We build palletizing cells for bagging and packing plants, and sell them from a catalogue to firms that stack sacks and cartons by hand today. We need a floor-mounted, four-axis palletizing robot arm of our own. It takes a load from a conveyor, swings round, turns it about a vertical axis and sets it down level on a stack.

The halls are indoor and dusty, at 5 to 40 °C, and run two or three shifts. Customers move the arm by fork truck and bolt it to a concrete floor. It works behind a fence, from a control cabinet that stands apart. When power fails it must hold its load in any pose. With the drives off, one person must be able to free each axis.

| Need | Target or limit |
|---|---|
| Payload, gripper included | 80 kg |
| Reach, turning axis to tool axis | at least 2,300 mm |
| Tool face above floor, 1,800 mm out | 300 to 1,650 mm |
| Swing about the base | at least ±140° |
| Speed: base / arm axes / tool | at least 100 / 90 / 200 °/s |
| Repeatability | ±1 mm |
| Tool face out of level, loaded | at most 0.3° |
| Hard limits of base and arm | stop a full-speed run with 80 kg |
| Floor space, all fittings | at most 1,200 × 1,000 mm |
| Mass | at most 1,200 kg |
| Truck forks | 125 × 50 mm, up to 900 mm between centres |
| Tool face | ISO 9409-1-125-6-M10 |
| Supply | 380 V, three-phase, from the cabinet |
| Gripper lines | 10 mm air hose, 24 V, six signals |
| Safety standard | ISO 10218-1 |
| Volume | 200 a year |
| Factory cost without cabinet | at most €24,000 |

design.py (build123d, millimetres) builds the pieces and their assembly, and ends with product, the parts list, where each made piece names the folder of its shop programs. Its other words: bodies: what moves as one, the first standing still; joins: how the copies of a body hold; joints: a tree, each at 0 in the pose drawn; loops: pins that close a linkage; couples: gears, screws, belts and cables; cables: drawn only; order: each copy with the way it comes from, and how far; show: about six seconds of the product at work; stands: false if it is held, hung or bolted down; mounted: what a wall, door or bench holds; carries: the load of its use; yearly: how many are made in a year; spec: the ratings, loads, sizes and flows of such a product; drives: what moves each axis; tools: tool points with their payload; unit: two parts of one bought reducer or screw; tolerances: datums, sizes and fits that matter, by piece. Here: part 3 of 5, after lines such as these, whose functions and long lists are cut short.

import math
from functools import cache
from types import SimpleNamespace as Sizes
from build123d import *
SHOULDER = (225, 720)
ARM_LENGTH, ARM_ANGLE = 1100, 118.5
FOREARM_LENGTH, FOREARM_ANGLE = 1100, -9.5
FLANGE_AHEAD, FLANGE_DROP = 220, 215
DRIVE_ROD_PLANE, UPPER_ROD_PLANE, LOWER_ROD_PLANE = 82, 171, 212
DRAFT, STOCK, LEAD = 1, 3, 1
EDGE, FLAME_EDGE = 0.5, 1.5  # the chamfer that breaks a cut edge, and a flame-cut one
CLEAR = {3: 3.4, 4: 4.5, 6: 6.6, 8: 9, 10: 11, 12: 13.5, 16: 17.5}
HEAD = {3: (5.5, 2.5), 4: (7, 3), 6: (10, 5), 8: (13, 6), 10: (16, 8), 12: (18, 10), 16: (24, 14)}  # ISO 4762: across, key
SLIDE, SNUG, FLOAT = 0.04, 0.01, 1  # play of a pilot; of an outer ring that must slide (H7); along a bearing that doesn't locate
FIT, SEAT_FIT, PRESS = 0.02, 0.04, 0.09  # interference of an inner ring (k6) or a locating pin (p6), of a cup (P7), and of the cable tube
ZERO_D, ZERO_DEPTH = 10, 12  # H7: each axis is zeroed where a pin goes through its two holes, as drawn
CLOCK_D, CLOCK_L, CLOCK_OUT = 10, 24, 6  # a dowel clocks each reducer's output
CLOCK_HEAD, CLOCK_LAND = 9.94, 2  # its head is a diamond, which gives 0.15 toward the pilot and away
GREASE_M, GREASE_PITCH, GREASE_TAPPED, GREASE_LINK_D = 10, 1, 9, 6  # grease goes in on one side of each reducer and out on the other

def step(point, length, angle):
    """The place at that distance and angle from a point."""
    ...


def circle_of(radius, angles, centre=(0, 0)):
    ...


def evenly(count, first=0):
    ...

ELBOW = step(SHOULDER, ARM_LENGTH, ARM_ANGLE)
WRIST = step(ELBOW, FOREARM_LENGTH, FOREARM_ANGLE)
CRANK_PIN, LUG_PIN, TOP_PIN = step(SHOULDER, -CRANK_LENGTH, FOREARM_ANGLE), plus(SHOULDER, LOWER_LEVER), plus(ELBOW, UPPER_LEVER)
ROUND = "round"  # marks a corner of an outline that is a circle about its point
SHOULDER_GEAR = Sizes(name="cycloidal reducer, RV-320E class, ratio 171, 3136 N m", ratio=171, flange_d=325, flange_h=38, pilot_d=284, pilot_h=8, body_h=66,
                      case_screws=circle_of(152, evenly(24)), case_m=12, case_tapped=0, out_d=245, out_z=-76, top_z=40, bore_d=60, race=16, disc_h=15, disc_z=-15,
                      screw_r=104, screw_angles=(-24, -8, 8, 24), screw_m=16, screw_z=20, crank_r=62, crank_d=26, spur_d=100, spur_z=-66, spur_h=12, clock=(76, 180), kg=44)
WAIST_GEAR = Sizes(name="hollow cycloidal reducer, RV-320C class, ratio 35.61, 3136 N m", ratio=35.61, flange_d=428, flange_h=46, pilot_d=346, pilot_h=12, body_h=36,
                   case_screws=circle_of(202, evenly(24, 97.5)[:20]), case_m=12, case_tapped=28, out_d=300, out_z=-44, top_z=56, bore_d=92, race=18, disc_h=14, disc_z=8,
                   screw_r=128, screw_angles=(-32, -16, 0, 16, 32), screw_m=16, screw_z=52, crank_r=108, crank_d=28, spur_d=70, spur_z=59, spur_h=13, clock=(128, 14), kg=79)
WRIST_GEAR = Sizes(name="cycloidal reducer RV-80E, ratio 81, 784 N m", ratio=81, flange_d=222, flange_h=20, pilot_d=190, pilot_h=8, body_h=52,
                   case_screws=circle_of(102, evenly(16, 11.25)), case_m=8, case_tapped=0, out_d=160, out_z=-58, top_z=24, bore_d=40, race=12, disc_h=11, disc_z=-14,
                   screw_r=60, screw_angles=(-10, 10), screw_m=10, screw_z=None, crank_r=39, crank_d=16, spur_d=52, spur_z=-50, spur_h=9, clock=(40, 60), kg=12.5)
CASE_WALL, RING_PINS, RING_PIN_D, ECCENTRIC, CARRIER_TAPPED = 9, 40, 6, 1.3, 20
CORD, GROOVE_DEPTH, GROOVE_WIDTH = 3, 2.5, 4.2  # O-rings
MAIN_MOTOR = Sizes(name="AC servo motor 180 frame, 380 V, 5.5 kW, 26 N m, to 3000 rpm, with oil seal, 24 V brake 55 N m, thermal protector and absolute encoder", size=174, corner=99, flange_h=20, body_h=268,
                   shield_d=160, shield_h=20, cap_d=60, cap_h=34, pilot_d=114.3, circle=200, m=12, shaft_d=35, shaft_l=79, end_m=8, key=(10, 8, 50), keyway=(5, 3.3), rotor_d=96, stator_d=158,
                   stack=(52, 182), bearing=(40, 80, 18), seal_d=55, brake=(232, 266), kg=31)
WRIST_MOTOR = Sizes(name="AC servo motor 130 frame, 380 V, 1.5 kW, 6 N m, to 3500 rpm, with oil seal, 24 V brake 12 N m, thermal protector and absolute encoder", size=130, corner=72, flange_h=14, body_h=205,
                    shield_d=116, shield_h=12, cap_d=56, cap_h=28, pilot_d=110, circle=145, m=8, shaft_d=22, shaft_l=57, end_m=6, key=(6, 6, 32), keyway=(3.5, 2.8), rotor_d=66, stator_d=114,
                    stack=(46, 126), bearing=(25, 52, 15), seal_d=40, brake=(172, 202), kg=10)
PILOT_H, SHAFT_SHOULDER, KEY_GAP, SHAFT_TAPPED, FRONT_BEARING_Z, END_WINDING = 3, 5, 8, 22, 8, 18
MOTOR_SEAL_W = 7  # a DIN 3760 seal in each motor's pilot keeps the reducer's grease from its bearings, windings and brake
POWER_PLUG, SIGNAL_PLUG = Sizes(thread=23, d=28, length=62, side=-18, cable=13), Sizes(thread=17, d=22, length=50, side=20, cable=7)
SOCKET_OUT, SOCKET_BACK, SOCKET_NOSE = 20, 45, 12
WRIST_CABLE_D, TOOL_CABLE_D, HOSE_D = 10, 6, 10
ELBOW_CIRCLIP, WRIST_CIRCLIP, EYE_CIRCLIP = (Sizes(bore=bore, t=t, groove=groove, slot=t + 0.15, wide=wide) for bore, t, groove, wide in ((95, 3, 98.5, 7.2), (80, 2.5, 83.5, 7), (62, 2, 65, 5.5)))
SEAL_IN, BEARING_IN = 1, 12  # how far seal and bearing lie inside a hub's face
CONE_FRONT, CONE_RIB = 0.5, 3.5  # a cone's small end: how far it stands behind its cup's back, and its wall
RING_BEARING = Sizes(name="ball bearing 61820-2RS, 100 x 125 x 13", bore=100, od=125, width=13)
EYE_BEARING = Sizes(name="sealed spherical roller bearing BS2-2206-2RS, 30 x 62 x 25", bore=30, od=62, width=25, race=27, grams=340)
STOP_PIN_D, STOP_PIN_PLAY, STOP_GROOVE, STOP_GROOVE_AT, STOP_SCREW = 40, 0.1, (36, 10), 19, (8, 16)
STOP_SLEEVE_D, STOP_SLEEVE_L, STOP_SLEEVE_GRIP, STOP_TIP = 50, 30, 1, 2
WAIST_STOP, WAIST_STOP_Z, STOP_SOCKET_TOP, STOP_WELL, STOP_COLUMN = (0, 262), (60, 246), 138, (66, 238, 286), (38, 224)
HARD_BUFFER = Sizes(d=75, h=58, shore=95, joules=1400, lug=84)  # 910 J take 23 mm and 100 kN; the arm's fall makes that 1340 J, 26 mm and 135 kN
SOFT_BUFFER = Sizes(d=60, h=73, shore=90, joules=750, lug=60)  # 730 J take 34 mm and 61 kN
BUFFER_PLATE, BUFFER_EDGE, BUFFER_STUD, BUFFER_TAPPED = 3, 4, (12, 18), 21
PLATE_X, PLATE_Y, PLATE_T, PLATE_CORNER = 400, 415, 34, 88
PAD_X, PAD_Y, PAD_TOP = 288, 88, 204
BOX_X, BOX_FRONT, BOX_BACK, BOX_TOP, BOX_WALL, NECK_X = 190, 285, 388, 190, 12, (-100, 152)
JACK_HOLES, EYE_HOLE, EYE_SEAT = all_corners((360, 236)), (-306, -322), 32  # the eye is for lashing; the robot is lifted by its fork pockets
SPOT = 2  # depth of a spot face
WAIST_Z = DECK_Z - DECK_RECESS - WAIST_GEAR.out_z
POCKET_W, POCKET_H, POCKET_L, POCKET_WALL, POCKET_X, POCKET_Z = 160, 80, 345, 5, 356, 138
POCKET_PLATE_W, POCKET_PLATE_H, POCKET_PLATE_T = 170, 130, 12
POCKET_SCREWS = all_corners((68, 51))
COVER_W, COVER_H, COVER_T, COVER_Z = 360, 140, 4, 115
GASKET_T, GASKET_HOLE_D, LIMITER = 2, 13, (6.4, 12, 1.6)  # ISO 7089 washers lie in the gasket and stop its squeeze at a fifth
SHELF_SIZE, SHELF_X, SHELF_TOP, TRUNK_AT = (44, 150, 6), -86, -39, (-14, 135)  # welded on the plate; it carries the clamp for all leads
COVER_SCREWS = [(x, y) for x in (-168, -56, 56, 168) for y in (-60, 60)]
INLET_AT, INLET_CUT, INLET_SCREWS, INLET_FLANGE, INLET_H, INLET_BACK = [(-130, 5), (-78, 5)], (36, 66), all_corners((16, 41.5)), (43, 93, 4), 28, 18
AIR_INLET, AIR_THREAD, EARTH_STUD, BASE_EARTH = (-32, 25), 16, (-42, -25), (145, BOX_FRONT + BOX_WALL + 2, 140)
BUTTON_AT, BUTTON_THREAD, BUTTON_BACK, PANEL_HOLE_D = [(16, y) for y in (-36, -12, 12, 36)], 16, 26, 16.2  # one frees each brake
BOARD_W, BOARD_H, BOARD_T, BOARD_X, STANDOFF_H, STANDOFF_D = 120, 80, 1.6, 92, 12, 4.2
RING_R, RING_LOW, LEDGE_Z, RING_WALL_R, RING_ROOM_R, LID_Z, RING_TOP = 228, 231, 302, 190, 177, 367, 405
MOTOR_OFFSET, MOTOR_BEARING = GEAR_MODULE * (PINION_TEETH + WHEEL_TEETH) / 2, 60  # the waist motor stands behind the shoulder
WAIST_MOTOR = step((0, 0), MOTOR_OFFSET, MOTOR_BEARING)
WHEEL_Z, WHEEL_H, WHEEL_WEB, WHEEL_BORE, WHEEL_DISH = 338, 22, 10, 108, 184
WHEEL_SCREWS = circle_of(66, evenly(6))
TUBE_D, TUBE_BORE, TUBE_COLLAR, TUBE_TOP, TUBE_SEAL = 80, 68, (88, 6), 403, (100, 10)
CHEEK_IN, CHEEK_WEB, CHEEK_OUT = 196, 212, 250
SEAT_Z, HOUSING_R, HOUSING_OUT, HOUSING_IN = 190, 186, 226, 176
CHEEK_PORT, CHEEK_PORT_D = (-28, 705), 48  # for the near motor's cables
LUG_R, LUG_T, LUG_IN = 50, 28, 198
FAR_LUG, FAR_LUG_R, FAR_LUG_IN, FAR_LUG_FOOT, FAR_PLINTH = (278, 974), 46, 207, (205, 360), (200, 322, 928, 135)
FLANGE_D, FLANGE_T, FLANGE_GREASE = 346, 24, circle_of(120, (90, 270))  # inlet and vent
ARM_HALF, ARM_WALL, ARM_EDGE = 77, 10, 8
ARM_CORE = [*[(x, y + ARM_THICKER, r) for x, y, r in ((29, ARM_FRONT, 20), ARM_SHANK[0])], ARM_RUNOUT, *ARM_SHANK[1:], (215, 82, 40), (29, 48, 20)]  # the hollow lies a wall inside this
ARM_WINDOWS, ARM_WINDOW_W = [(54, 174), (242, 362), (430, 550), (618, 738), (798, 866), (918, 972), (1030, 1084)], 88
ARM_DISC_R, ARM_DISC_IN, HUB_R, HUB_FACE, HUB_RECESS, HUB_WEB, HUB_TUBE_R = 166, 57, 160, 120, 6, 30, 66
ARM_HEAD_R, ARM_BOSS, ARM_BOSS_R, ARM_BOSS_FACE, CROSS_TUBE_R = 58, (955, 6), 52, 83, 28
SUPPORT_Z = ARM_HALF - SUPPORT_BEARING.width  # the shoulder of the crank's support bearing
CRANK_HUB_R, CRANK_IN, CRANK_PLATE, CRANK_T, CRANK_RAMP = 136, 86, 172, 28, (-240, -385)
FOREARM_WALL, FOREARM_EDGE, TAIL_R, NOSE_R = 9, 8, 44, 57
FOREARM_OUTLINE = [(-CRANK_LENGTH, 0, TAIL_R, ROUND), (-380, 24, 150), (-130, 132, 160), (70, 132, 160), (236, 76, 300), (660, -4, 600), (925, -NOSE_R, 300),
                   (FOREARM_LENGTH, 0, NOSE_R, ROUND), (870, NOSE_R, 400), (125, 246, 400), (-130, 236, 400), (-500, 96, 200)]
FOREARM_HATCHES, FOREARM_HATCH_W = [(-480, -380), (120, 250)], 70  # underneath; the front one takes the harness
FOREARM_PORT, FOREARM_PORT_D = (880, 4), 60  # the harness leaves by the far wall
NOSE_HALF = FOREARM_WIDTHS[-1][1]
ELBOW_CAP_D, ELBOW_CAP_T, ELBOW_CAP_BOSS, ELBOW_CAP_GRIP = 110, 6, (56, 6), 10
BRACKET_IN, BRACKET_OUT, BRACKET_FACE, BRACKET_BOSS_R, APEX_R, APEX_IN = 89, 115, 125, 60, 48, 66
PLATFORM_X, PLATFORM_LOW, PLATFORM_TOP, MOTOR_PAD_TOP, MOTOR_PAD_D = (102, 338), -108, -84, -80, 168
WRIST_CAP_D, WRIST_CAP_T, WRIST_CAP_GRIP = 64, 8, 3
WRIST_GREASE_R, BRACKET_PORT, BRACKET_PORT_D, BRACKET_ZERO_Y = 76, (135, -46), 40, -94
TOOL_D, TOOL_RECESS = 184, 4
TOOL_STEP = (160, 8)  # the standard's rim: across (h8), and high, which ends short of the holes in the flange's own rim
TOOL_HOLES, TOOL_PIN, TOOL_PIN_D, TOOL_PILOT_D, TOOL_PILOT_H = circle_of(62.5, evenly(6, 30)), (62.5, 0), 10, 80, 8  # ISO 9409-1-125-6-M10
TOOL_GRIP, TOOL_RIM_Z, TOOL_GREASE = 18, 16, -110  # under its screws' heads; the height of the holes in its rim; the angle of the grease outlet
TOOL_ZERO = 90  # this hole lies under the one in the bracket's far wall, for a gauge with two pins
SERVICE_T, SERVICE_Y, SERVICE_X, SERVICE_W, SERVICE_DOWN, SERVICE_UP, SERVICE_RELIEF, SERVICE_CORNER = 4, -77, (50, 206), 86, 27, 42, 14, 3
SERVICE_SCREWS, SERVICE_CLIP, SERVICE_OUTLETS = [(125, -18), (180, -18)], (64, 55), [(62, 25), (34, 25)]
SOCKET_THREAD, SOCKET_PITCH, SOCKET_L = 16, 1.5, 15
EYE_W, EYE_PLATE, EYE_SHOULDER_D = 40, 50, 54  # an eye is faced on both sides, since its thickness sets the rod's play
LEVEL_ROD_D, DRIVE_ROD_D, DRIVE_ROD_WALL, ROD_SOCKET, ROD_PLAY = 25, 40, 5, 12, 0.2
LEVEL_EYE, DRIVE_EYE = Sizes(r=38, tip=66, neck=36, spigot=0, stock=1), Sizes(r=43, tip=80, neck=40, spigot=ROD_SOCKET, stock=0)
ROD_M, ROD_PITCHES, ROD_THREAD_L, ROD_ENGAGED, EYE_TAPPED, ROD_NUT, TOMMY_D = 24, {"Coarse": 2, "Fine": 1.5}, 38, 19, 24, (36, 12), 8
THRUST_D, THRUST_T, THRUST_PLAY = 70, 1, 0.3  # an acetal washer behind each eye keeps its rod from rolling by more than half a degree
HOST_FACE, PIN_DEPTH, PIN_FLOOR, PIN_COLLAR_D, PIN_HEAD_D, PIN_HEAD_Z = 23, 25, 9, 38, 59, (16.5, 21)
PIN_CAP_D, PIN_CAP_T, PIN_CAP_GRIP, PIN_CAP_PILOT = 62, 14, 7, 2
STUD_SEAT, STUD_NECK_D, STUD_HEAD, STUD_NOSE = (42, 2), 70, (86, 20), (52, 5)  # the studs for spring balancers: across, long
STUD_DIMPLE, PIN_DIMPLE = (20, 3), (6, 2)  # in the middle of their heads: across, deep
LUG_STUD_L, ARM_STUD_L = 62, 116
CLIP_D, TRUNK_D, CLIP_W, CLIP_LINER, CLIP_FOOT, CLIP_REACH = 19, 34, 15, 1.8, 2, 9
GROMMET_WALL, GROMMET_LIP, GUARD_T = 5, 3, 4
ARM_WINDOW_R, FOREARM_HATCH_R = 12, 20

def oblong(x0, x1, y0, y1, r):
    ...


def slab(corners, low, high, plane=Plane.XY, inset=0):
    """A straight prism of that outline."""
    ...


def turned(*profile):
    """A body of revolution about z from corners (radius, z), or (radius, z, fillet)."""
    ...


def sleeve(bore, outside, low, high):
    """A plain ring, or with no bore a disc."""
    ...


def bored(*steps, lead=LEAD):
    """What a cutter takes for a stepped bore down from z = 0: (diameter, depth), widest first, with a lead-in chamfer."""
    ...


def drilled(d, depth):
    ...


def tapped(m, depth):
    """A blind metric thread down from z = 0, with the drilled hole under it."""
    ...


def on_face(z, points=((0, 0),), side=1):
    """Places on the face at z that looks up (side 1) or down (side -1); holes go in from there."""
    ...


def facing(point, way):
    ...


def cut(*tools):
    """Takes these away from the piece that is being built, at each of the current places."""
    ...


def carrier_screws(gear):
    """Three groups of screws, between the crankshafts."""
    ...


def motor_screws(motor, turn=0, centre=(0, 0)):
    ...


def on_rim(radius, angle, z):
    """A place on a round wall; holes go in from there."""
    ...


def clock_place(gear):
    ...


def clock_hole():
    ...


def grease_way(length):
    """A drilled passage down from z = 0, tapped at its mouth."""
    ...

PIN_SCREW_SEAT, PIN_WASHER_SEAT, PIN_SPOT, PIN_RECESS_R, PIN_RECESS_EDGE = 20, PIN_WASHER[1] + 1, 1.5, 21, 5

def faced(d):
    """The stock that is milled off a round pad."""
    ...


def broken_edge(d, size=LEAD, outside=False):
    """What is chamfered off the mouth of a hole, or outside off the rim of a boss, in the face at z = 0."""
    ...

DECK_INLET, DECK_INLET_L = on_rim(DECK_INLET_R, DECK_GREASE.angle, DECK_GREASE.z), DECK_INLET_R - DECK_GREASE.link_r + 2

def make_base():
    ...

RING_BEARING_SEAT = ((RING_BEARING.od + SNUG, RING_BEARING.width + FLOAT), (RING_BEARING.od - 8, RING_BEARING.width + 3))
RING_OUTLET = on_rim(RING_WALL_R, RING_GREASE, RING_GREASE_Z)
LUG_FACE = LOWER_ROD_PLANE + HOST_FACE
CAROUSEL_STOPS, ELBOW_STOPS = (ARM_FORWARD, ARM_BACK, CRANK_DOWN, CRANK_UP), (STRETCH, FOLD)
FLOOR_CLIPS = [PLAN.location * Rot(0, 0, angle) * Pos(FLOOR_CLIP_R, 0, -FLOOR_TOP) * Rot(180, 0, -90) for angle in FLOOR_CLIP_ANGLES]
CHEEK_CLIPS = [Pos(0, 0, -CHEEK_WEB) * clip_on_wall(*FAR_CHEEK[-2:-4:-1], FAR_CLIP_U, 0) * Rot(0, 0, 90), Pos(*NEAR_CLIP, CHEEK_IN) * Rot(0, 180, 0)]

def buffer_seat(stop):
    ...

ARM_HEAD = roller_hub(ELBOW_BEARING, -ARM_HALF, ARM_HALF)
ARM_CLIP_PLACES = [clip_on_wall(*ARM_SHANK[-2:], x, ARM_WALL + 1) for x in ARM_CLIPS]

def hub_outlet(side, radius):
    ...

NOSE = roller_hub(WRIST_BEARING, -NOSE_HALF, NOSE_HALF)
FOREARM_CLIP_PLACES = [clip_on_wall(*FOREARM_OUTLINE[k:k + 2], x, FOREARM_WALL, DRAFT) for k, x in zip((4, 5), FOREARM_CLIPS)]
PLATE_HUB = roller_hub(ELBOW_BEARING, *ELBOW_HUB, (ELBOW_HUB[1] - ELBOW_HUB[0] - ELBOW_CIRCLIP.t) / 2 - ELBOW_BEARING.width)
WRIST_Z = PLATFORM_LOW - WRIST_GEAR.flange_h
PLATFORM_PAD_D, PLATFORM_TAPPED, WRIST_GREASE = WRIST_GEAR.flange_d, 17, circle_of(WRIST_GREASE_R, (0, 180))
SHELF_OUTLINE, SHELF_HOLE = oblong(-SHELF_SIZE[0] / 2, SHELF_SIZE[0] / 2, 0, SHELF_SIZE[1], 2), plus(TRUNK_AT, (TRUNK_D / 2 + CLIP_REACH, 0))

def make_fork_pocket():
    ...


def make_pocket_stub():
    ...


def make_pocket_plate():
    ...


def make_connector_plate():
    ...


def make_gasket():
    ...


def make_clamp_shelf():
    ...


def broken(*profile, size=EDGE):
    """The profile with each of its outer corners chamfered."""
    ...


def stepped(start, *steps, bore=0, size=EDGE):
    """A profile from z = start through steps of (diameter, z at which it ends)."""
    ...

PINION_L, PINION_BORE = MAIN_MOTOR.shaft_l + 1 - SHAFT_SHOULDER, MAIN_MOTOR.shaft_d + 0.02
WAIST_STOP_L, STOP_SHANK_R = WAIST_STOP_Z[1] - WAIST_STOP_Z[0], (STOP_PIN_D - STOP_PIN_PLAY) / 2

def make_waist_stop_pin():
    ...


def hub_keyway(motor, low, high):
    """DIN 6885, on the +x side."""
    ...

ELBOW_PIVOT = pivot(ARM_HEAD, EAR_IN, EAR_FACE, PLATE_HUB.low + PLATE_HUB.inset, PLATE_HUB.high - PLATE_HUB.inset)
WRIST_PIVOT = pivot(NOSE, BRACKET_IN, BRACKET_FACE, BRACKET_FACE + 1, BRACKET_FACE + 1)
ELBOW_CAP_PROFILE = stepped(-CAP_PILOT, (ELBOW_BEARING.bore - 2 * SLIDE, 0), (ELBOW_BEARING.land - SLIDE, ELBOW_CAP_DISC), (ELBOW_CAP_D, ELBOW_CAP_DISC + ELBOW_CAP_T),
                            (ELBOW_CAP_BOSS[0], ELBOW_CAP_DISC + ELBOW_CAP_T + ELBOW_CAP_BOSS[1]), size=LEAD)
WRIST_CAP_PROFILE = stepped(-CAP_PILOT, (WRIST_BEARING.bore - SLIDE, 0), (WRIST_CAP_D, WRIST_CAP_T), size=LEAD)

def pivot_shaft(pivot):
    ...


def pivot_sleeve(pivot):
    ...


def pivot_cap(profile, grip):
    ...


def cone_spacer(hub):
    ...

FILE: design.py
def make_wrist_spacer():
    return cone_spacer(NOSE)


def make_elbow_shaft():
    return pivot_shaft(ELBOW_PIVOT)


def make_wrist_shaft():
    return pivot_shaft(WRIST_PIVOT)


def make_elbow_sleeve():
    return pivot_sleeve(ELBOW_PIVOT)


def make_wrist_sleeve():
    return pivot_sleeve(WRIST_PIVOT)


def make_elbow_cap():
    return pivot_cap(ELBOW_CAP_PROFILE, ELBOW_CAP_GRIP)


def make_wrist_cap():
    return pivot_cap(WRIST_CAP_PROFILE, WRIST_CAP_GRIP)


# Tool flange; z = 0 is the tool's face

TOOL_SEAT_Z = FLANGE_DROP + WRIST_Z + WRIST_GEAR.out_z
TOOL_H, TOOL_SCREW_SEAT, TOOL_TAPPED, TOOL_PIN_DEPTH = TOOL_SEAT_Z + TOOL_RECESS, 17, 18, 12
TOOL_PROFILE = broken((0, TOOL_PILOT_H), (TOOL_PILOT_D / 2, TOOL_PILOT_H), (TOOL_PILOT_D / 2, 0), (TOOL_STEP[0] / 2, 0), (TOOL_STEP[0] / 2, TOOL_STEP[1]), (TOOL_D / 2, TOOL_STEP[1]), (TOOL_D / 2, TOOL_H), ((WRIST_GEAR.out_d + SLIDE) / 2, TOOL_H),
                      ((WRIST_GEAR.out_d + SLIDE) / 2, TOOL_SEAT_Z), (0, TOOL_SEAT_Z), size=LEAD)


TOOL_OUTLET, TOOL_OUTLET_L, TOOL_LINK = on_rim(TOOL_D / 2, TOOL_GREASE, TOOL_RIM_Z), TOOL_D / 2 - WRIST_GEAR.crank_r - 6, step((0, 0), WRIST_GEAR.crank_r + 8, TOOL_GREASE)


def make_tool_flange():
    with BuildPart() as flange:
        add(turned(*TOOL_PROFILE))
        with on_face(0, carrier_screws(WRIST_GEAR), -1):
            cut(bored((TOOL_SCREW_SEAT, TOOL_SEAT_Z - TOOL_GRIP), (CLEAR[10], TOOL_H), lead=EDGE))
        with on_face(0, TOOL_HOLES, -1):
            cut(tapped(10, TOOL_TAPPED), broken_edge(10, EDGE))
        with on_face(0, [TOOL_PIN], -1):
            cut(drilled(TOOL_PIN_D, TOOL_PIN_DEPTH), broken_edge(TOOL_PIN_D, EDGE))
        with on_face(TOOL_SEAT_Z, [clock_place(WRIST_GEAR)]):
            cut(clock_hole())
        with on_face(TOOL_SEAT_Z, [TOOL_LINK]):
            cut(drilled(GREASE_LINK_D, TOOL_SEAT_Z - TOOL_RIM_Z))
        with Locations(TOOL_OUTLET):
            cut(grease_way(TOOL_OUTLET_L))
        with Locations(on_rim(TOOL_D / 2, TOOL_ZERO, TOOL_RIM_Z)):
            cut(drilled(ZERO_D, ZERO_DEPTH))
    return flange.part


# Rods; an eye's open side faces +z, and its rod leaves along +x

EYE_SEAT_DEPTH, CONE_Z = (EYE_W + EYE_BEARING.width) / 2, EYE_BEARING.width / 2
EYE_BORE = ((EYE_BEARING.od, EYE_SEAT_DEPTH), (EYE_SHOULDER_D, EYE_W + 1))
LEVEL_ROD_L, DRIVE_ROD_L, EYE_DRILLED = ARM_LENGTH - 2 * (LEVEL_EYE.tip - ROD_ENGAGED), ARM_LENGTH - 2 * DRIVE_EYE.tip, EYE_TAPPED + 4
SPIGOT_D = DRIVE_ROD_D - 2 * DRIVE_ROD_WALL - ROD_PLAY
PIN_D, PIN_END, PIN_TAPPED, STUD_TAPPED = EYE_BEARING.bore - SLIDE, -HOST_FACE - PIN_DEPTH, 28, 35
PIN_PROFILE = stepped(PIN_END, (PIN_D, -CONE_Z - 2), (EYE_BEARING.bore, CONE_Z), (PIN_COLLAR_D, PIN_HEAD_Z[0]), (PIN_HEAD_D, PIN_HEAD_Z[1]), size=LEAD)
THRUST_Z = HOST_FACE - EYE_W / 2 - THRUST_PLAY - THRUST_T
SPACER_PROFILE = stepped(0, (THRUST_D, THRUST_Z), (PIN_COLLAR_D, HOST_FACE - CONE_Z), bore=EYE_BEARING.bore + 0.2, size=0.3)
THRUST_BORE = PIN_COLLAR_D + 0.5
PIN_CAP_PROFILE = broken((CLEAR[12] / 2, -PIN_CAP_PILOT), (PIN_D / 2, -PIN_CAP_PILOT), (PIN_D / 2, 0), (PIN_CAP_D / 2, 0), (PIN_CAP_D / 2, PIN_CAP_T), (PIN_SCREW_SEAT / 2, PIN_CAP_T),
                         (PIN_SCREW_SEAT / 2, PIN_CAP_GRIP), (CLEAR[12] / 2, PIN_CAP_GRIP))


def eye_outline(eye):
    end = eye.tip + eye.spigot + eye.stock
    return [(0, 0, eye.r, ROUND), (end, -eye.neck / 2, 3), (end, eye.neck / 2, 3)]


def rod_eye(eye, pitch=None):
    with BuildPart() as body:
        add(slab(eye_outline(eye), -EYE_W / 2, EYE_W / 2))
        chamfer(body.faces().filter_by(Axis.Z).edges(), FLAME_EDGE)
        with on_face(EYE_W / 2):
            cut(bored(*EYE_BORE))
        cut(sleeve(0, EYE_CIRCLIP.groove, CONE_Z, CONE_Z + EYE_CIRCLIP.slot))
        with Locations(facing((eye.tip, 0, 0), (1, 0, 0))):
            if eye.spigot:
                cut(turned((SPIGOT_D / 2, 0), (eye.r, 0), (eye.r, eye.spigot), (SPIGOT_D / 2 - LEAD, eye.spigot), (SPIGOT_D / 2, eye.spigot - LEAD)))
                chamfer(body.faces().filter_by(Axis.X).sort_by(SortBy.AREA)[-1].outer_wire().edges(), EDGE)
            else:
                cut(faced(2 * eye.r), bored((ROD_M, EYE_TAPPED), (ROD_M - pitch, EYE_DRILLED), lead=0))
    return body.part


def make_coarse_eye():
    return rod_eye(LEVEL_EYE, ROD_PITCHES["Coarse"])


def make_fine_eye():
    return rod_eye(LEVEL_EYE, ROD_PITCHES["Fine"])


def make_drive_eye():
    return rod_eye(DRIVE_EYE)


def make_levelling_rod():
    with BuildPart() as rod:
        add([sleeve(0, ROD_M, 0, LEVEL_ROD_L), sleeve(0, LEVEL_ROD_D, ROD_THREAD_L, LEVEL_ROD_L - ROD_THREAD_L)])
        with Locations(facing((0, 0, LEVEL_ROD_L / 2), (1, 0, 0))):
            cut(sleeve(0, TOMMY_D, -LEVEL_ROD_D, LEVEL_ROD_D))
    return rod.part


def make_drive_rod():
    return sleeve(DRIVE_ROD_D - 2 * DRIVE_ROD_WALL, DRIVE_ROD_D, 0, DRIVE_ROD_L)


def tapped_pin(profile, depth, dimple):
    with BuildPart() as pin:
        add(turned(*profile))
        with on_face(profile[0][1], side=-1):
            cut(tapped(12, depth))
        with on_face(profile[-1][1]):
            cut(bored(dimple, lead=0))
    return pin.part


def make_rod_pin():
    return tapped_pin(PIN_PROFILE, PIN_TAPPED, PIN_DIMPLE)


def make_pin_spacer():
    return turned(*SPACER_PROFILE)


def make_thrust_washer():
    return sleeve(THRUST_BORE, THRUST_D, 0, THRUST_T)


def make_pin_cap():
    return turned(*PIN_CAP_PROFILE)


def stud_profile(length):
    return stepped(-PIN_DEPTH, (PIN_D, 0), STUD_SEAT, (STUD_NECK_D, length - STUD_HEAD[1]), (STUD_HEAD[0], length), (STUD_NOSE[0], length + STUD_NOSE[1]), size=LEAD)


def make_lug_stud():
    return tapped_pin(stud_profile(LUG_STUD_L), STUD_TAPPED, STUD_DIMPLE)


def make_arm_stud():
    return tapped_pin(stud_profile(ARM_STUD_L), STUD_TAPPED, STUD_DIMPLE)


# Bought: bearings and seals

def make_outer_ring(bore, od, width):
    pitch, ball = (bore + od) / 4, (od - bore) / 4
    with BuildPart() as ring:
        add(turned(*stepped(0, (od, width), bore=2 * pitch + 0.65 * ball)))
        with Locations((0, 0, width / 2)):
            Torus(pitch, ball / 2 + SLIDE, mode=Mode.SUBTRACT)
    return ring.part


def make_inner_ring(bore, od, width):
    """With its balls."""
    pitch, ball = (bore + od) / 4, (od - bore) / 4
    with BuildPart() as ring:
        add(turned(*stepped(0, (2 * pitch - 0.65 * ball, width), bore=bore)))
        with Locations((0, 0, width / 2)), PolarLocations(pitch, min(36, int(3.6 * pitch / ball))):
            Sphere(ball / 2)
    return ring.part


RACE_ANGLE = 15


def cup_race(bearing, z):
    return 0.2 * bearing.bore + 0.3 * bearing.od + z * math.tan(math.radians(RACE_ANGLE))


def make_cup(bearing):
    r = bearing.od / 2
    return turned((cup_race(bearing, 0), 0), (r - LEAD, 0), (r, LEAD), (r, bearing.cup), (cup_race(bearing, bearing.cup), bearing.cup))


def make_cone(bearing):
    """With its rollers; its back lies at z = width."""
    r, width, roller = bearing.bore / 2, bearing.width, 0.2 * (bearing.od - bearing.bore)
    low, high = 0.14 * width, 0.82 * width
    with BuildPart() as cone:
        add(turned((r, CONE_FRONT), (r + CONE_RIB, CONE_FRONT), (cup_race(bearing, low) - roller + 0.3, low), (cup_race(bearing, high) - roller + 0.3, high), (bearing.land / 2 + 4, high + 1),
                   (bearing.land / 2 + 4, width), (r + LEAD, width), (r, width - LEAD)))
        with PolarLocations(0, bearing.rollers), Locations(Pos(cup_race(bearing, 0.42 * width), 0, 0.42 * width) * Rot(0, RACE_ANGLE, 0) * Pos(-roller / 2 - SLIDE, 0)):
            Cylinder(roller / 2, 0.6 * width)
    return cone.part


def make_spherical_outer_ring(bearing):
    with BuildPart() as ring:
        add(turned(*stepped(-bearing.width / 2, (bearing.od, bearing.width / 2), bore=bearing.bore)))
        Sphere(bearing.race + SLIDE, mode=Mode.SUBTRACT)
    return ring.part


def make_spherical_inner_ring(bearing):
    """With its rollers and seals."""
    with BuildPart() as ring:
        add(turned(*stepped(-bearing.width / 2, (bearing.od, bearing.width / 2), bore=bearing.bore)))
        Sphere(bearing.race, mode=Mode.INTERSECT)
    return ring.part


def make_circlip(circlip):
    """DIN 472, sprung into its groove."""
    r, wide = circlip.groove / 2, circlip.wide
    with BuildPart() as ring:
        with BuildSketch():
            Circle(r)
            with Locations((0.2 * wide, 0)):
                Circle(r - 0.8 * wide, mode=Mode.SUBTRACT)
            with Locations(*circle_of(r - 0.6 * wide, (-13, 13))):
                Circle(0.55 * wide)
                Circle(0.23 * wide, mode=Mode.SUBTRACT)
            Rectangle(r, r / 4, align=(Align.MIN, Align.CENTER), mode=Mode.SUBTRACT)
        extrude(amount=circlip.t)
    return ring.part


def make_lip_seal(bore, od, width=8):
    """The air side lies on z = 0."""
    r, room = bore / 2, (od - bore) / 2
    corners = [(0.22, 0), (0.93, 0), (1, 0.1), (1, 0.9), (0.93, 1), (0.76, 1), (0.72, 0.28), (0.36, 0.28), (0.28, 0.42), (0.36, 0.88), (0.23, 0.95), (-0.02, 0.72), (0.16, 0.28)]
    return turned(*[(r + a * room, b * width) for a, b in corners])


def make_o_ring(bore):
    with BuildPart() as ring:
        Torus((bore + CORD) / 2, CORD / 2)
    return ring.part


def face_groove(bore):
    """For an O-ring in a face at z = 0 that looks down."""
    return sleeve(bore + CORD - GROOVE_WIDTH, bore + CORD + GROOVE_WIDTH, -1, GROOVE_DEPTH)


# Bought: reducers, whose teeth and lobes are left plain

def main_bearing(gear):
    od = gear.pilot_d - 2 * CASE_WALL
    return od - 2 * gear.race, od, gear.race


def bearing_levels(gear):
    return gear.disc_z - gear.disc_h - 3 - gear.race, gear.disc_z + gear.disc_h + 3


def case_ring(gear):
    """Bore and height of the O-ring round the pilot."""
    return gear.pilot_d - 2 * GROOVE_DEPTH, gear.flange_h + gear.pilot_h / 2


def carrier_ring(gear):
    return gear.out_d - 13


def motor_ring(motor):
    return round(motor.pilot_d) + 5


def make_reducer_case(gear):
    bore, (low, high), ring_z = main_bearing(gear)[1], bearing_levels(gear), case_ring(gear)[1]
    with BuildPart() as case:
        add(turned(*stepped(-gear.body_h, (gear.pilot_d, 0), (gear.flange_d, gear.flange_h), (gear.pilot_d, gear.flange_h + gear.pilot_h), bore=bore)))
        add(sleeve(bore - RING_PIN_D, bore, low + gear.race, high))
        with Locations((0, 0, gear.disc_z)), PolarLocations(bore / 2 - RING_PIN_D / 2 + 0.5, RING_PINS):
            Cylinder(RING_PIN_D / 2, 2 * gear.disc_h)
        cut(sleeve(case_ring(gear)[0], gear.pilot_d + 2, ring_z - GROOVE_WIDTH / 2, ring_z + GROOVE_WIDTH / 2))
        with on_face(gear.flange_h, gear.case_screws):
            cut(tapped(gear.case_m, gear.case_tapped) if gear.case_tapped else sleeve(0, CLEAR[gear.case_m], -gear.flange_h, 0))
    return case.part


def carrier_posts(gear, more=0):
    """The three posts that join the carrier's halves through the discs."""
    with BuildSketch() as posts:
        for group in evenly(3, 60):
            with BuildLine(mode=Mode.PRIVATE) as middle:
                CenterArc((0, 0), gear.screw_r, group + gear.screw_angles[0], gear.screw_angles[-1] - gear.screw_angles[0])
            SlotArc(middle.edge(), 1.5 * gear.screw_m + more)
    return posts.sketch


def crankshafts(gear):
    return circle_of(gear.crank_r, evenly(3))


def make_reducer_carrier(gear):
    journal, (low, high) = main_bearing(gear)[0], bearing_levels(gear)
    slot = (gear.disc_z - gear.disc_h - 0.5, gear.disc_z + gear.disc_h + 0.5)
    with BuildPart() as carrier:
        add(turned(*stepped(gear.out_z, (gear.out_d, low), (journal, high + gear.race), (gear.out_d, gear.top_z), bore=gear.bore_d)))
        cut(sleeve(0, gear.out_d, *slot))
        extrude(Pos(0, 0, slot[0]) * carrier_posts(gear), slot[1] - slot[0], dir=(0, 0, 1))
        with Locations(*crankshafts(gear)):
            cut(sleeve(0, gear.crank_d, gear.out_z + 12, gear.top_z))
            if gear.spur_z < 0:
                cut(sleeve(0, gear.spur_d + 2, gear.out_z, gear.spur_z + gear.spur_h + 2))
        with Locations((0, 0, gear.out_z)):
            cut(face_groove(carrier_ring(gear)))
        with on_face(gear.out_z, carrier_screws(gear), -1):
            cut(sleeve(0, CLEAR[16], gear.out_z - gear.top_z, 0) if gear.screw_z else tapped(gear.screw_m, CARRIER_TAPPED))
        with on_face(gear.out_z, [clock_place(gear)], -1):
            cut(sleeve(0, CLOCK_D, -CLOCK_OUT - 2, 0))
        if gear.screw_z:
            with Locations(*carrier_screws(gear)):
                cut(sleeve(0, HEAD[16][0] + 2, gear.screw_z, gear.top_z))
        if gear is WAIST_GEAR:
            with on_face(gear.top_z):
                cut(bored((RING_BEARING_SEAT[0][0], RING_BEARING.width), RING_BEARING_SEAT[1]))
    return carrier.part


def make_reducer_disc(gear):
    with BuildPart() as disc:
        with BuildSketch():
            Circle(main_bearing(gear)[1] / 2 - RING_PIN_D - ECCENTRIC)
            Circle(gear.bore_d / 2 + 2, mode=Mode.SUBTRACT)
            add(carrier_posts(gear, 2 * ECCENTRIC + 1), mode=Mode.SUBTRACT)
            with Locations(*crankshafts(gear)):
                Circle(0.75 * gear.crank_d, mode=Mode.SUBTRACT)
        extrude(amount=gear.disc_h - 0.3)
    return disc.part


def make_reducer_crankshaft(gear):
    """With its spur gear and two eccentrics."""
    with BuildPart() as shaft:
        add(sleeve(0, gear.crank_d, min(gear.spur_z, bearing_levels(gear)[0]), max(gear.spur_z, gear.top_z - 4)))
        add(sleeve(0, gear.spur_d, gear.spur_z, gear.spur_z + gear.spur_h))
        for side in (-1, 1):
            with Locations((side * ECCENTRIC, 0, gear.disc_z)):
                add(sleeve(0, 1.5 * gear.crank_d, *sorted((0, side * gear.disc_h))))
    return shaft.part


def input_teeth_d(gear):
    return 2 * gear.crank_r - gear.spur_d - 1


def make_input_gear(gear, motor, motor_z):
    """It is keyed on the motor's shaft; z = 0 is the motor's face."""
    floor = -motor.shaft_l - 1
    with BuildPart() as stem:
        add(turned(*stepped(gear.spur_z - motor_z, (input_teeth_d(gear), floor - 6), (gear.bore_d - 6, -SHAFT_SHOULDER), bore=CLEAR[motor.end_m])))
        with on_face(-SHAFT_SHOULDER):
            cut(bored((motor.shaft_d + 0.02, -floor - SHAFT_SHOULDER), lead=EDGE))
        cut(hub_keyway(motor, floor, 0))
    return stem.part


def make_centre_gear():
    """The waist reducer's hollow input gear."""
    gear, wheel, lid = WAIST_GEAR, WHEEL_Z - WAIST_Z, LID_Z - WAIST_Z
    with BuildPart() as stem:
        add(turned(*stepped(gear.top_z - RING_BEARING.width, (RING_BEARING.bore + FIT, gear.top_z), (WHEEL_BORE, gear.spur_z), (input_teeth_d(gear), gear.spur_z + gear.spur_h), (WHEEL_BORE, wheel - 22),
                            (input_teeth_d(gear) + 3, wheel), (WHEEL_BORE - SLIDE, lid), (RING_BEARING.bore + FIT, lid + RING_BEARING.width), bore=TUBE_COLLAR[0] + 2)))
        with on_face(wheel, WHEEL_SCREWS):
            cut(sleeve(0, 8, -22, 0))
    return stem.part


# Bought: motors; the sockets stand on the -x side

def rear_bearing_z(motor):
    return motor.brake[0] - 6 - motor.bearing[2]


def plug_place(motor, plug):
    """Where a plug seats on its socket."""
    return Pos(-motor.size / 2 - SOCKET_OUT, plug.side, motor.body_h - SOCKET_BACK - 14)


def make_motor_frame(motor):
    journal, seat, width = motor.bearing
    front, rear, room = FRONT_BEARING_Z, rear_bearing_z(motor), motor.stator_d / 2
    with BuildPart() as frame:
        with BuildSketch():
            Rectangle(motor.size, motor.size)
            Circle(motor.circle / 2 + 1.2 * motor.m, mode=Mode.INTERSECT)
            with Locations(*motor_screws(motor)):
                Circle(CLEAR[motor.m] / 2, mode=Mode.SUBTRACT)
        extrude(amount=motor.flange_h)
        with BuildSketch(Plane.XY.offset(motor.flange_h)):
            Rectangle(motor.size, motor.size)
            Rectangle(2 * motor.corner, 2 * motor.corner, rotation=45, mode=Mode.INTERSECT)
            with Locations(*motor_screws(motor)):
                Circle(HEAD[motor.m][0] / 2 + 1, mode=Mode.SUBTRACT)  # flutes for the screws and their key
        extrude(amount=motor.body_h - motor.flange_h)
        add(turned(*stepped(-PILOT_H, (motor.pilot_d, 2))))
        cut(face_groove(motor_ring(motor)))
        cut(turned((0, -PILOT_H), (journal / 2 + 0.3, -PILOT_H), (journal / 2 + 0.3, front - 2), (seat / 2 - 3, front - 2), (seat / 2 - 3, front), (seat / 2, front), (seat / 2, front + width + 3), (room, front + width + 3),
                   (room, rear - 3), (seat / 2, rear - 3), (seat / 2, rear + width), (seat / 2 - 3, rear + width), (seat / 2 - 3, motor.brake[0]), (room - 4, motor.brake[0]), (room - 4, motor.body_h), (0, motor.body_h)))
        cut(sleeve(0, motor.seal_d, -PILOT_H, MOTOR_SEAL_W - PILOT_H))
        for plug in (POWER_PLUG, SIGNAL_PLUG):
            with Locations(plug_place(motor, plug)):
                Box(SOCKET_OUT + 1, plug.d - 6, plug.d, align=(Align.MIN, Align.CENTER, Align.MIN))
                add(turned(*stepped(-SOCKET_NOSE, (plug.thread, 0), (plug.d, plug.d + 1))))
    return frame.part


def make_motor_cover(motor):
    """The rear shield with the encoder's cap and the heads of its four screws."""
    shield, cap, top = motor.shield_d / 2, motor.cap_d / 2, motor.shield_h + motor.cap_h
    with BuildPart() as cover:
        add(turned((shield - 4, 0), (shield, 0), (shield, motor.shield_h, 6), (cap, motor.shield_h), (cap, top, 4), (0, top), (0, top - 3), (cap - 3, top - 3), (cap - 3, motor.shield_h - 4), (shield - 4, motor.shield_h - 4, 2)))
        with on_face(motor.shield_h, circle_of(shield - 14, evenly(4, 45))):
            add(turned(*stepped(-1, (HEAD[6][0], 6))))
            cut(hexagon(HEAD[6][1], 3, 6))
    return cover.part


def make_motor_stator(motor):
    bore, (low, high), back = motor.rotor_d / 2 + 1, motor.stack, motor.stator_d / 2
    return turned((bore, low), (bore + 3, low), (bore + 3, low - END_WINDING, 6), (back - 7, low - END_WINDING, 6), (back - 7, low), (back, low), (back, high), (back - 7, high),
                  (back - 7, high + END_WINDING, 6), (bore + 3, high + END_WINDING, 6), (bore + 3, high), (bore, high))


def key_place(motor):
    return Pos(motor.shaft_d / 2 - motor.keyway[0], 0, KEY_GAP + motor.key[2] / 2 - motor.shaft_l) * Rot(0, 90, 0)


def make_key(motor, edge=0):
    """DIN 6885 A."""
    width, height, length = motor.key
    with BuildPart() as key:
        with BuildSketch():
            SlotOverall(length, width)
        extrude(amount=height)
        if edge:
            chamfer(key.faces().filter_by(Axis.Z).edges(), edge)
    return key.part


def make_motor_rotor(motor):
    """Shaft, magnets, brake disc and the encoder's stub."""
    journal, _, width = motor.bearing
    rear, disc = rear_bearing_z(motor), motor.brake[0] + 6
    with BuildPart() as rotor:
        add(turned(*stepped(-motor.shaft_l, (motor.shaft_d, -SHAFT_SHOULDER), (journal, FRONT_BEARING_Z + width), (journal + 6, motor.stack[0]), (motor.rotor_d, motor.stack[1]), (journal + 6, rear),
                            (journal, disc), (motor.rotor_d + 14, disc + 5), (journal - 4, motor.brake[1] - 2), (9, motor.brake[1] + 24))))
        with Locations(key_place(motor)):
            cut(make_key(motor))
        with on_face(-motor.shaft_l, side=-1):
            cut(tapped(motor.end_m, SHAFT_TAPPED))
    return rotor.part


def make_motor_brake(motor):
    """Coil, springs and armature, round the rotor's disc."""
    bore, (low, high), slot = motor.bearing[0] / 2 + 2, motor.brake, motor.rotor_d / 2 + 9
    return turned((bore, low), (motor.stator_d / 2 - 4, low), (motor.stator_d / 2 - 4, high), (bore, high), (bore, low + 11.2), (slot, low + 11.2), (slot, low + 5.8), (bore, low + 5.8))


def make_motor_encoder(motor):
    with BuildPart() as encoder:
        add(turned(*stepped(motor.brake[1], (motor.bearing[0] + 24, motor.brake[1] + 6), (motor.cap_d - 12, motor.brake[1] + 32))))
        cut(sleeve(0, 9.2, motor.brake[1], motor.brake[1] + 25))
    return encoder.part


def make_plug(plug):
    with BuildPart() as body:
        add(turned(*stepped(-plug.length, (plug.cable + 7, 14 - plug.length), (plug.d - 3, -20), (plug.d, 0))))
        cut(sleeve(0, plug.thread, -SOCKET_NOSE - 1, 0), sleeve(0, plug.cable + 0.2, -plug.length, 10 - plug.length))
    return body.part


# Bought: screws and fittings

def hexagon(across, low, high):
    with BuildPart() as prism:
        with BuildSketch(Plane.XY.offset(low)):
            RegularPolygon(across / 2, 6, major_radius=False)
        extrude(amount=high - low)
    return prism.part


@cache
def make_cap_screw(m, length):
    """ISO 4762."""
    across, key = HEAD[m]
    with BuildPart() as screw:
        add(turned((0, -length), (m / 2 - 0.6, -length), (m / 2, 0.6 - length), (m / 2, 0), (across / 2, 0), (across / 2, 0.9 * m), (across / 2 - 0.1 * m, m), (0, m)))
        cut(hexagon(key, 0.45 * m, m))
    return screw.part


def make_hexagon_bolt():
    """ISO 4017 M16 x 20."""
    with BuildPart() as bolt:
        add(hexagon(24, 0, 10))
        add(turned((0, 0), (14, 0), (14, 8.4), (12, 10), (0, 10)), mode=Mode.INTERSECT)
        add(turned(*stepped(-20, (16, 1))))
    return bolt.part


def make_nut(m, across, height):
    with BuildPart() as nut:
        add(hexagon(across, 0, height))
        cut(sleeve(0, m, 0, height))
    return nut.part


def make_socket_plug(m, length):
    """A headless screw, flush at z = 0."""
    with BuildPart() as plug:
        add(turned(*stepped(-length, (m, 0))))
        cut(hexagon(m / 2, -0.4 * m, 0))
    return plug.part


def make_washer(bore, outside, thickness):
    return sleeve(bore, outside, 0, thickness)


def make_dowel(d, length):
    return turned(*stepped(0, (d, length), size=d / 10))


def make_clocking_dowel():
    """Its head stands on z = 0, relieved along x."""
    with BuildPart() as dowel:
        with BuildSketch():
            Polygon((-CLOCK_LAND / 2, -CLOCK_D / 2), (CLOCK_LAND / 2, -CLOCK_D / 2), (CLOCK_D / 3, 0), (CLOCK_LAND / 2, CLOCK_D / 2), (-CLOCK_LAND / 2, CLOCK_D / 2), (-CLOCK_D / 3, 0), align=None)
        extrude(amount=CLOCK_OUT)
        add(turned(*stepped(-2 * LEAD, (CLOCK_HEAD, CLOCK_OUT), size=LEAD)), mode=Mode.INTERSECT)
        add(turned(*stepped(CLOCK_OUT - CLOCK_L, (CLOCK_D + FIT, 0))))
    return dowel.part


def make_standoff():
    return sleeve(3, STANDOFF_D, 0, STANDOFF_H)


def make_earth_stud():
    return sleeve(0, 6, 0, 20)


def make_ring_terminal():
    with BuildPart() as terminal:
        add(sleeve(6.4, 12, 0, 1))
        with Locations((8, 0)):
            Box(8, 5, 1, align=(Align.CENTER, Align.CENTER, Align.MIN))
        with Locations(facing((10, 0, 3.4), (1, 0, 0))):
            add(sleeve(4, 6.4, 0, 12))
    return terminal.part


def make_grease_nipple():
    """DIN 71412 A, M10 x 1."""
    with BuildPart() as nipple:
        add(turned((0, -5.5), (4.4, -5.5), (5, -4.9), (5, 1), (3, 3), (2.45, 4.4), (2.45, 5.8), (3.25, 6.8), (3.25, 7.9), (1.6, 10.5), (0, 10.5)))
        add(hexagon(11, 0, 3))
    return nipple.part


def make_eye_bolt():
    """DIN 580 M12."""
    with BuildPart() as bolt:
        add(turned((0, -20.5), (5, -20.5), (6, -19.5), (6, 0), (15, 0), (15, 4.5), (3.4, 10), (0, 10)))
        with Locations(Pos(0, 0, 26) * Rot(90, 0, 0)):
            Torus(21, 6)
    return bolt.part

def make_stop_sleeve():
    """It ends at z = 0."""
    return turned(*stepped(-STOP_SLEEVE_L, (STOP_SLEEVE_D, 0), bore=STOP_PIN_D - STOP_SLEEVE_GRIP, size=LEAD))


def make_buffer_pad(buffer):
    """It is bonded to its plate, whose underside lies on z = 0."""
    return turned((0, BUFFER_PLATE), (buffer.d / 2, BUFFER_PLATE), (buffer.d / 2, buffer.h, BUFFER_EDGE), (0, buffer.h))


def make_buffer_plate(buffer):
    return turned(*stepped(-BUFFER_STUD[1], (BUFFER_STUD[0], 0), (buffer.d, BUFFER_PLATE)))


def make_inlet():
    """A heavy-duty panel socket of size 10 B, with its insert."""
    width, length, flange = INLET_FLANGE
    with BuildPart() as inlet:
        add(slab(oblong(-width / 2, width / 2, -length / 2, length / 2, 4), 0, flange))
        add(slab(oblong(-width / 2 + 1, width / 2 - 1, -36, 36, 5), 0, INLET_H))
        insert = oblong(-INLET_CUT[0] / 2, INLET_CUT[0] / 2, -INLET_CUT[1] / 2, INLET_CUT[1] / 2, 4)
        add(slab(insert, -COVER_T - INLET_BACK, 0, inset=0.5))
        cut(slab(insert, INLET_H - 12, INLET_H, inset=1))
        with Locations(*INLET_SCREWS):
            cut(sleeve(0, CLEAR[4], 0, flange))
    return inlet.part


def make_air_bulkhead():
    with BuildPart() as union:
        add(turned(*stepped(-24, (AIR_THREAD - 2, -18), (AIR_THREAD, 16), bore=HOSE_D + 0.2)))
        add(hexagon(20, 0, 6))
        cut(sleeve(0, HOSE_D + 0.2, -24, 16))
    return union.part


def make_tool_socket():
    """M12, A-coded, IEC 61076-2-101."""
    with BuildPart() as socket:
        add([hexagon(19, 0, 4), turned(*stepped(-SOCKET_L, (SOCKET_THREAD, 1)))])
        cut(sleeve(8.4, 12, -5, 4), sleeve(0, TOOL_CABLE_D + 0.2, -SOCKET_L, 6 - SOCKET_L))
    return socket.part


def make_button():
    """Its head stands on z = 0; the flush button is drawn at rest."""
    with BuildPart() as button:
        add(turned(*stepped(-BUTTON_BACK, (BUTTON_THREAD - 1, -15), (BUTTON_THREAD, 0), (BUTTON_THREAD + 2, 2))))
        cut(sleeve(12, 12.4, 1, 2))
    return button.part


def clip_middle(d):
    return d / 2 + CLIP_LINER + 1.1


def make_clip_band(d):
    """The cables run along y."""
    with BuildPart() as band:
        with BuildSketch(Plane.XZ):
            Rectangle(d / 2 + CLIP_REACH + 7, CLIP_FOOT, align=Align.MIN)
            with Locations((0, clip_middle(d))):
                Circle(clip_middle(d) - 0.2)
                Circle(d / 2 + CLIP_LINER, mode=Mode.SUBTRACT)
        extrude(amount=CLIP_W / 2, both=True)
        with Locations((d / 2 + CLIP_REACH, 0)):
            cut(sleeve(0, 6.4, 0, CLIP_FOOT))
    return band.part


def make_clip_liner(d):
    with BuildPart() as liner:
        with Locations(facing((0, 0, clip_middle(d)), (0, 1, 0))):
            add(sleeve(d, d + 2 * CLIP_LINER, -CLIP_W / 2 - 1, CLIP_W / 2 + 1))
    return liner.part


def make_grommet(hole, wall):
    """It is slit, to go round leads that have their plugs; the wall lies between z = 0 and z = wall."""
    r, lip = hole / 2 + 1, GROMMET_LIP
    return turned((r - GROMMET_WALL, -lip, 2), (r + lip, -lip), (r + lip, 0), (r, 0), (r, wall), (r + lip, wall), (r + lip, wall + lip), (r - GROMMET_WALL, wall + lip, 2))


def edge_guard(link, wall, span, width, corner, low, high):
    """A soft U profile, clipped round a window in a link's wall; the window is cut along y from low to high."""
    def window(inset):
        return slab(oblong(*span, -width / 2, width / 2, corner), -high, -low, Plane.XZ, inset)

    with BuildPart() as guard:
        add(slab(link, -width, width, inset=-GROMMET_LIP))
        cut(slab(link, -width, width, inset=wall + GROMMET_LIP))
        add(window(-GROMMET_LIP), mode=Mode.INTERSECT)
        cut(window(GUARD_T))
        with BuildPart(mode=Mode.SUBTRACT):
            add(slab(link, -width, width))
            cut(slab(link, -width, width, inset=wall), window(0))
    return guard.part


def make_arm_guard():
    return edge_guard(ARM_CORE, ARM_WALL + 1, ARM_WINDOWS[-1], ARM_WINDOW_W, ARM_WINDOW_R, -120, -40)


def make_forearm_guard():
    return edge_guard(FOREARM_OUTLINE, FOREARM_WALL, FOREARM_HATCHES[-1], FOREARM_HATCH_W, FOREARM_HATCH_R, 40, 150)


# Places

FLIP = Rot(180, 0, 0)
SIDE = Plane((0, 0, 0), (0, -1, 0), (-1, 0, 0)).location
ARM, CRANK = (SIDE * Pos(*SHOULDER) * Rot(0, 0, angle) for angle in (ARM_ANGLE, FOREARM_ANGLE))
ELBOW_PLATE, BRACKET = SIDE * Pos(*ELBOW), SIDE * Pos(*WRIST)
FOREARM = ELBOW_PLATE * Rot(0, 0, FOREARM_ANGLE)
POCKET_PLATES = [Plane((side * PAD_X, 0, POCKET_Z), (0, side, 0), (side, 0, 0)).location for side in (-1, 1)]
COVER = Plane((0, BOX_BACK + LIMITER[2], COVER_Z), (-1, 0, 0), (0, 1, 0)).location
BOARD = COVER * Pos(BOARD_X, 0, COVER_T - STANDOFF_H) * FLIP
INLETS, BUTTONS = ([COVER * Pos(*at, COVER_T) for at in places] for places in (INLET_AT, BUTTON_AT))
EARTH = COVER * Pos(*EARTH_STUD) * FLIP
EARTH_TERMINALS = [EARTH * Rot(0, 0, -90), EARTH * Pos(0, 0, 6.2), Plane(BASE_EARTH, (-1, 0, 0), (0, 1, 0)).location]  # the supply's, and the two of the base's strap
SHELF = COVER * Pos(SHELF_X, SHELF_TOP - SHELF_SIZE[2]) * Rot(-90, 0, 0)
TRUNK = SHELF * Pos(*TRUNK_AT, SHELF_SIZE[2])
WAIST_DRIVE = Pos(0, 0, WAIST_Z)
SHOULDER_DRIVES = [SIDE * Pos(*SHOULDER) * side * Pos(0, 0, SEAT_Z) for side in (FLIP, Location())]  # the far one turns the lower arm, the near one the crank
SHOULDER_OUTPUTS = [link * Pos(0, 0, SEAT_Z) for link in (ARM * FLIP, CRANK)]
WRIST_DRIVE = BRACKET * Pos(FLANGE_AHEAD, WRIST_Z) * Rot(-90, 0, 0)
SHOULDER_MOTOR_Z, WRIST_MOTOR_Z = SHOULDER_GEAR.flange_h + FLANGE_T, MOTOR_PAD_TOP - WRIST_Z
MAIN_MOTORS = [Pos(*WAIST_MOTOR, RING_TOP) * Rot(0, 0, MOTOR_BEARING), *[drive * Pos(0, 0, SHOULDER_MOTOR_Z) for drive in SHOULDER_DRIVES]]
WRIST_MOTORS = [WRIST_DRIVE * Pos(0, 0, WRIST_MOTOR_Z)]
MOTORS = [*[(at, MAIN_MOTOR) for at in MAIN_MOTORS], (WRIST_MOTORS[0], WRIST_MOTOR)]
CENTRE_GEAR = WAIST_DRIVE * Rot(0, 0, MOTOR_BEARING)
WHEEL, PINION = CENTRE_GEAR * Pos(0, 0, WHEEL_Z - WAIST_Z), MAIN_MOTORS[0] * Pos(0, 0, -SHAFT_SHOULDER - PINION_L)
MOTOR_FLANGES = [drive * Pos(0, 0, SHOULDER_GEAR.flange_h) for drive in SHOULDER_DRIVES]
TOOL = WRIST_DRIVE * Pos(0, 0, WRIST_GEAR.out_z - TOOL_SEAT_Z)
RING_BEARINGS, SUPPORT = [WAIST_DRIVE * Pos(0, 0, WAIST_GEAR.top_z - RING_BEARING.width), Pos(0, 0, LID_Z)], ARM * Pos(0, 0, (SUPPORT_Z + ARM_HALF) / 2)
ELBOW_HUBS, WRIST_HUBS = [(ELBOW_PLATE, ARM_HEAD), (ELBOW_PLATE, PLATE_HUB)], [(BRACKET, NOSE)]
STOP_PIN = Pos(*WAIST_STOP, WAIST_STOP_Z[0]) * Rot(0, 0, 90)
STOP_SET_SCREW = STOP_PIN * on_rim(STOP_GROOVE[0] / 2 + STOP_SCREW[1], 0, STOP_GROOVE_AT)
HARD_SEATS, SOFT_SEATS = ([host * buffer_seat(stop) for host, stops in ((SIDE * Pos(*SHOULDER), CAROUSEL_STOPS), (CRANK, ELBOW_STOPS)) for stop in stops if stop.buffer is buffer]
                          for buffer in (HARD_BUFFER, SOFT_BUFFER))
OUTPUTS = [(WAIST_DRIVE, WAIST_GEAR), *[(frame, SHOULDER_GEAR) for frame in SHOULDER_OUTPUTS], (WRIST_DRIVE, WRIST_GEAR)]
SERVICE = BRACKET * Pos(0, SERVICE_Y, -BRACKET_OUT) * Rot(-90, 0, 0)
AIR_OUTLET, TOOL_SOCKET = (SERVICE * facing((SERVICE_X[1], y, z), (1, 0, 0)) for y, z in SERVICE_OUTLETS)
RODS = [SIDE * Pos(*start, plane) * Rot(0, 0, angle) for start, plane, angle in
        ((CRANK_PIN, DRIVE_ROD_PLANE, ARM_ANGLE), (LUG_PIN, LOWER_ROD_PLANE, ARM_ANGLE), (TOP_PIN, UPPER_ROD_PLANE, FOREARM_ANGLE))]
EYES = [eye for rod, first in zip(RODS, (FLIP, FLIP, Location())) for eye in (rod * first, rod * Pos(ARM_LENGTH, 0) * Rot(0, 0, 180))]
ARM_STUD, LUG_STUD = ARM * Pos(*ARM_BOSS, -ARM_BOSS_FACE) * FLIP, SIDE * Pos(*FAR_LUG, -FAR_LUG_IN)
PIN_CAPS = [SIDE * Pos(*LUG_PIN, LUG_FACE + LUG_T), SIDE * Pos(*FAR_LUG, -FAR_LUG_IN - LUG_T) * FLIP, ARM * Pos(*ARM_BOSS, ARM_BOSS_FACE)]
CLIPS = [link * clip for link, clips in ((SIDE, FLOOR_CLIPS), (ARM, ARM_CLIP_PLACES), (FOREARM, FOREARM_CLIP_PLACES), (SERVICE, [Pos(*SERVICE_CLIP, SERVICE_T) * Rot(0, 0, 90)]), (SIDE, CHEEK_CLIPS))
         for clip in clips]
GROMMETS = [SIDE * Pos(*CHEEK_PORT, CHEEK_IN), FOREARM * Pos(*FOREARM_PORT, -NOSE_HALF), BRACKET * Pos(*BRACKET_PORT, -BRACKET_OUT)]
GREASE_OUTLETS = [ARM * hub_outlet(-1, HUB_R), CRANK * hub_outlet(1, CRANK_HUB_R), TOOL * TOOL_OUTLET]
GREASE_HOLES = [[DECK_INLET, RING_OUTLET],
                *[[flange * Pos(*at, FLANGE_T) for at in FLANGE_GREASE[::order]] for flange, order in zip(MOTOR_FLANGES, (-1, 1))],
                [WRIST_MOTORS[0] * Pos(*at) for at in WRIST_GREASE]]


def at(frames, z=0, points=((0, 0),), side=1):
    """These points at height z in each frame; side -1 turns what stands there over."""
    return [frame * Pos(x, y, z) * (Location() if side > 0 else FLIP) for frame in frames for x, y in points]


def disc_places(frames, gear):
    return [frame * Pos(side * ECCENTRIC, 0, gear.disc_z + min(0, side * gear.disc_h)) for frame in frames for side in (-1, 1)]


def bearing_places(frames, levels):
    return [frame * Pos(0, 0, z) for frame in frames for z in levels]


def roller_places(hubs):
    return [frame * Pos(0, 0, z) * side for frame, hub in hubs for z, side in zip(hub.backs, (FLIP, Location()))]


def seal_places(hubs):
    return [frame * Pos(0, 0, z) * side for frame, hub in hubs for z, side in ((hub.low + SEAL_IN, Location()), (hub.high - SEAL_IN, FLIP))]


def circlip_places(hubs):
    return [frame * Pos(0, 0, z) for frame, hub in hubs for z in hub.circlips]


def motor_bearings(frames, motor):
    return bearing_places(frames, (FRONT_BEARING_Z, rear_bearing_z(motor)))


if __name__ == "__main__":
    assembly = Compound(children=[
        Location() * make_base(),  # Base-1
        *[place * piece for piece in [make_pocket_plate()] for place in POCKET_PLATES],  # Pocket plate
        *[place * piece for piece in [make_pocket_stub()] for place in at(POCKET_PLATES, POCKET_PLATE_T)],  # Pocket stub
        *[place * piece for piece in [make_fork_pocket()] for place in [plate * Pos(-POCKET_L / 2, 0, POCKET_X + POCKET_W / 2 - PAD_X) * Rot(0, 90, 0) for plate in POCKET_PLATES]],  # Fork pocket
        *[place * piece for piece in [make_cap_screw(12, 30)] for place in at(POCKET_PLATES, POCKET_PLATE_T, POCKET_SCREWS)],  # Pocket screw
        Pos(*EYE_HOLE, PLATE_T - SPOT) * Rot(0, 0, -35) * make_eye_bolt(),  # Eye bolt-1
        STOP_PIN * make_waist_stop_pin(),  # Waist stop pin-1
        STOP_PIN * Pos(0, 0, WAIST_STOP_L - STOP_TIP) * make_stop_sleeve(),  # Stop sleeve-1
        STOP_SET_SCREW * make_socket_plug(*STOP_SCREW),  # Stop screw, thread lock-1
        *[place * piece for piece in [make_buffer_pad(HARD_BUFFER)] for place in HARD_SEATS],  # Hard buffer pad
        *[place * piece for piece in [make_buffer_plate(HARD_BUFFER)] for place in HARD_SEATS],  # Hard buffer plate, thread lock
        *[place * piece for piece in [make_buffer_pad(SOFT_BUFFER)] for place in SOFT_SEATS],  # Soft buffer pad
        *[place * piece for piece in [make_buffer_plate(SOFT_BUFFER)] for place in SOFT_SEATS],  # Soft buffer plate, thread lock
        *[place * piece for piece in [make_clocking_dowel()] for place in [frame * Pos(*clock_place(gear), gear.out_z) * Rot(0, 0, gear.clock[1]) for frame, gear in OUTPUTS]],  # Clocking dowel
        COVER * Pos(0, 0, -LIMITER[2]) * make_gasket(),  # Gasket-1
        *[place * piece for piece in [make_washer(*LIMITER)] for place in at([COVER], -LIMITER[2], COVER_SCREWS)],  # Gasket washer
        COVER * make_connector_plate(),  # Connector plate-1
        SHELF * make_clamp_shelf(),  # Clamp shelf-1
        TRUNK * make_clip_band(TRUNK_D),  # Trunk clamp band-1
        TRUNK * make_clip_liner(TRUNK_D),  # Trunk clamp liner-1
        SHELF * Pos(*SHELF_HOLE, SHELF_SIZE[2] + CLIP_FOOT) * make_cap_screw(6, 8),  # Trunk clamp screw-1
        *[place * piece for piece in [make_cap_screw(6, 16)] for place in at([COVER], COVER_T, COVER_SCREWS)],  # Plate screw
        INLETS[0] * make_inlet(),  # Power inlet-1
        INLETS[1] * make_inlet(),  # Signal inlet-1
        *[place * piece for piece in [make_cap_screw(4, 8)] for place in at(INLETS, INLET_FLANGE[2], INLET_SCREWS)],  # Inlet screw
        *[place * piece for piece in [make_air_bulkhead()] for place in [COVER * Pos(*AIR_INLET, COVER_T), AIR_OUTLET]],  # Air bulkhead
        *[place * piece for piece in [make_nut(AIR_THREAD, 20, 5)] for place in [COVER * Pos(*AIR_INLET) * FLIP, *at([AIR_OUTLET], -SERVICE_T, side=-1)]],  # Bulkhead nut
        *[place * piece for piece in [make_button()] for place in BUTTONS],  # Brake button
        *[place * piece for piece in [make_nut(BUTTON_THREAD, 18, 3)] for place in at(BUTTONS, -COVER_T, side=-1)],  # Button nut
        EARTH * Pos(0, 0, -COVER_T) * make_earth_stud(),  # Earth stud-1
        *[place * piece for piece in [make_ring_terminal()] for place in EARTH_TERMINALS],  # Earth terminal
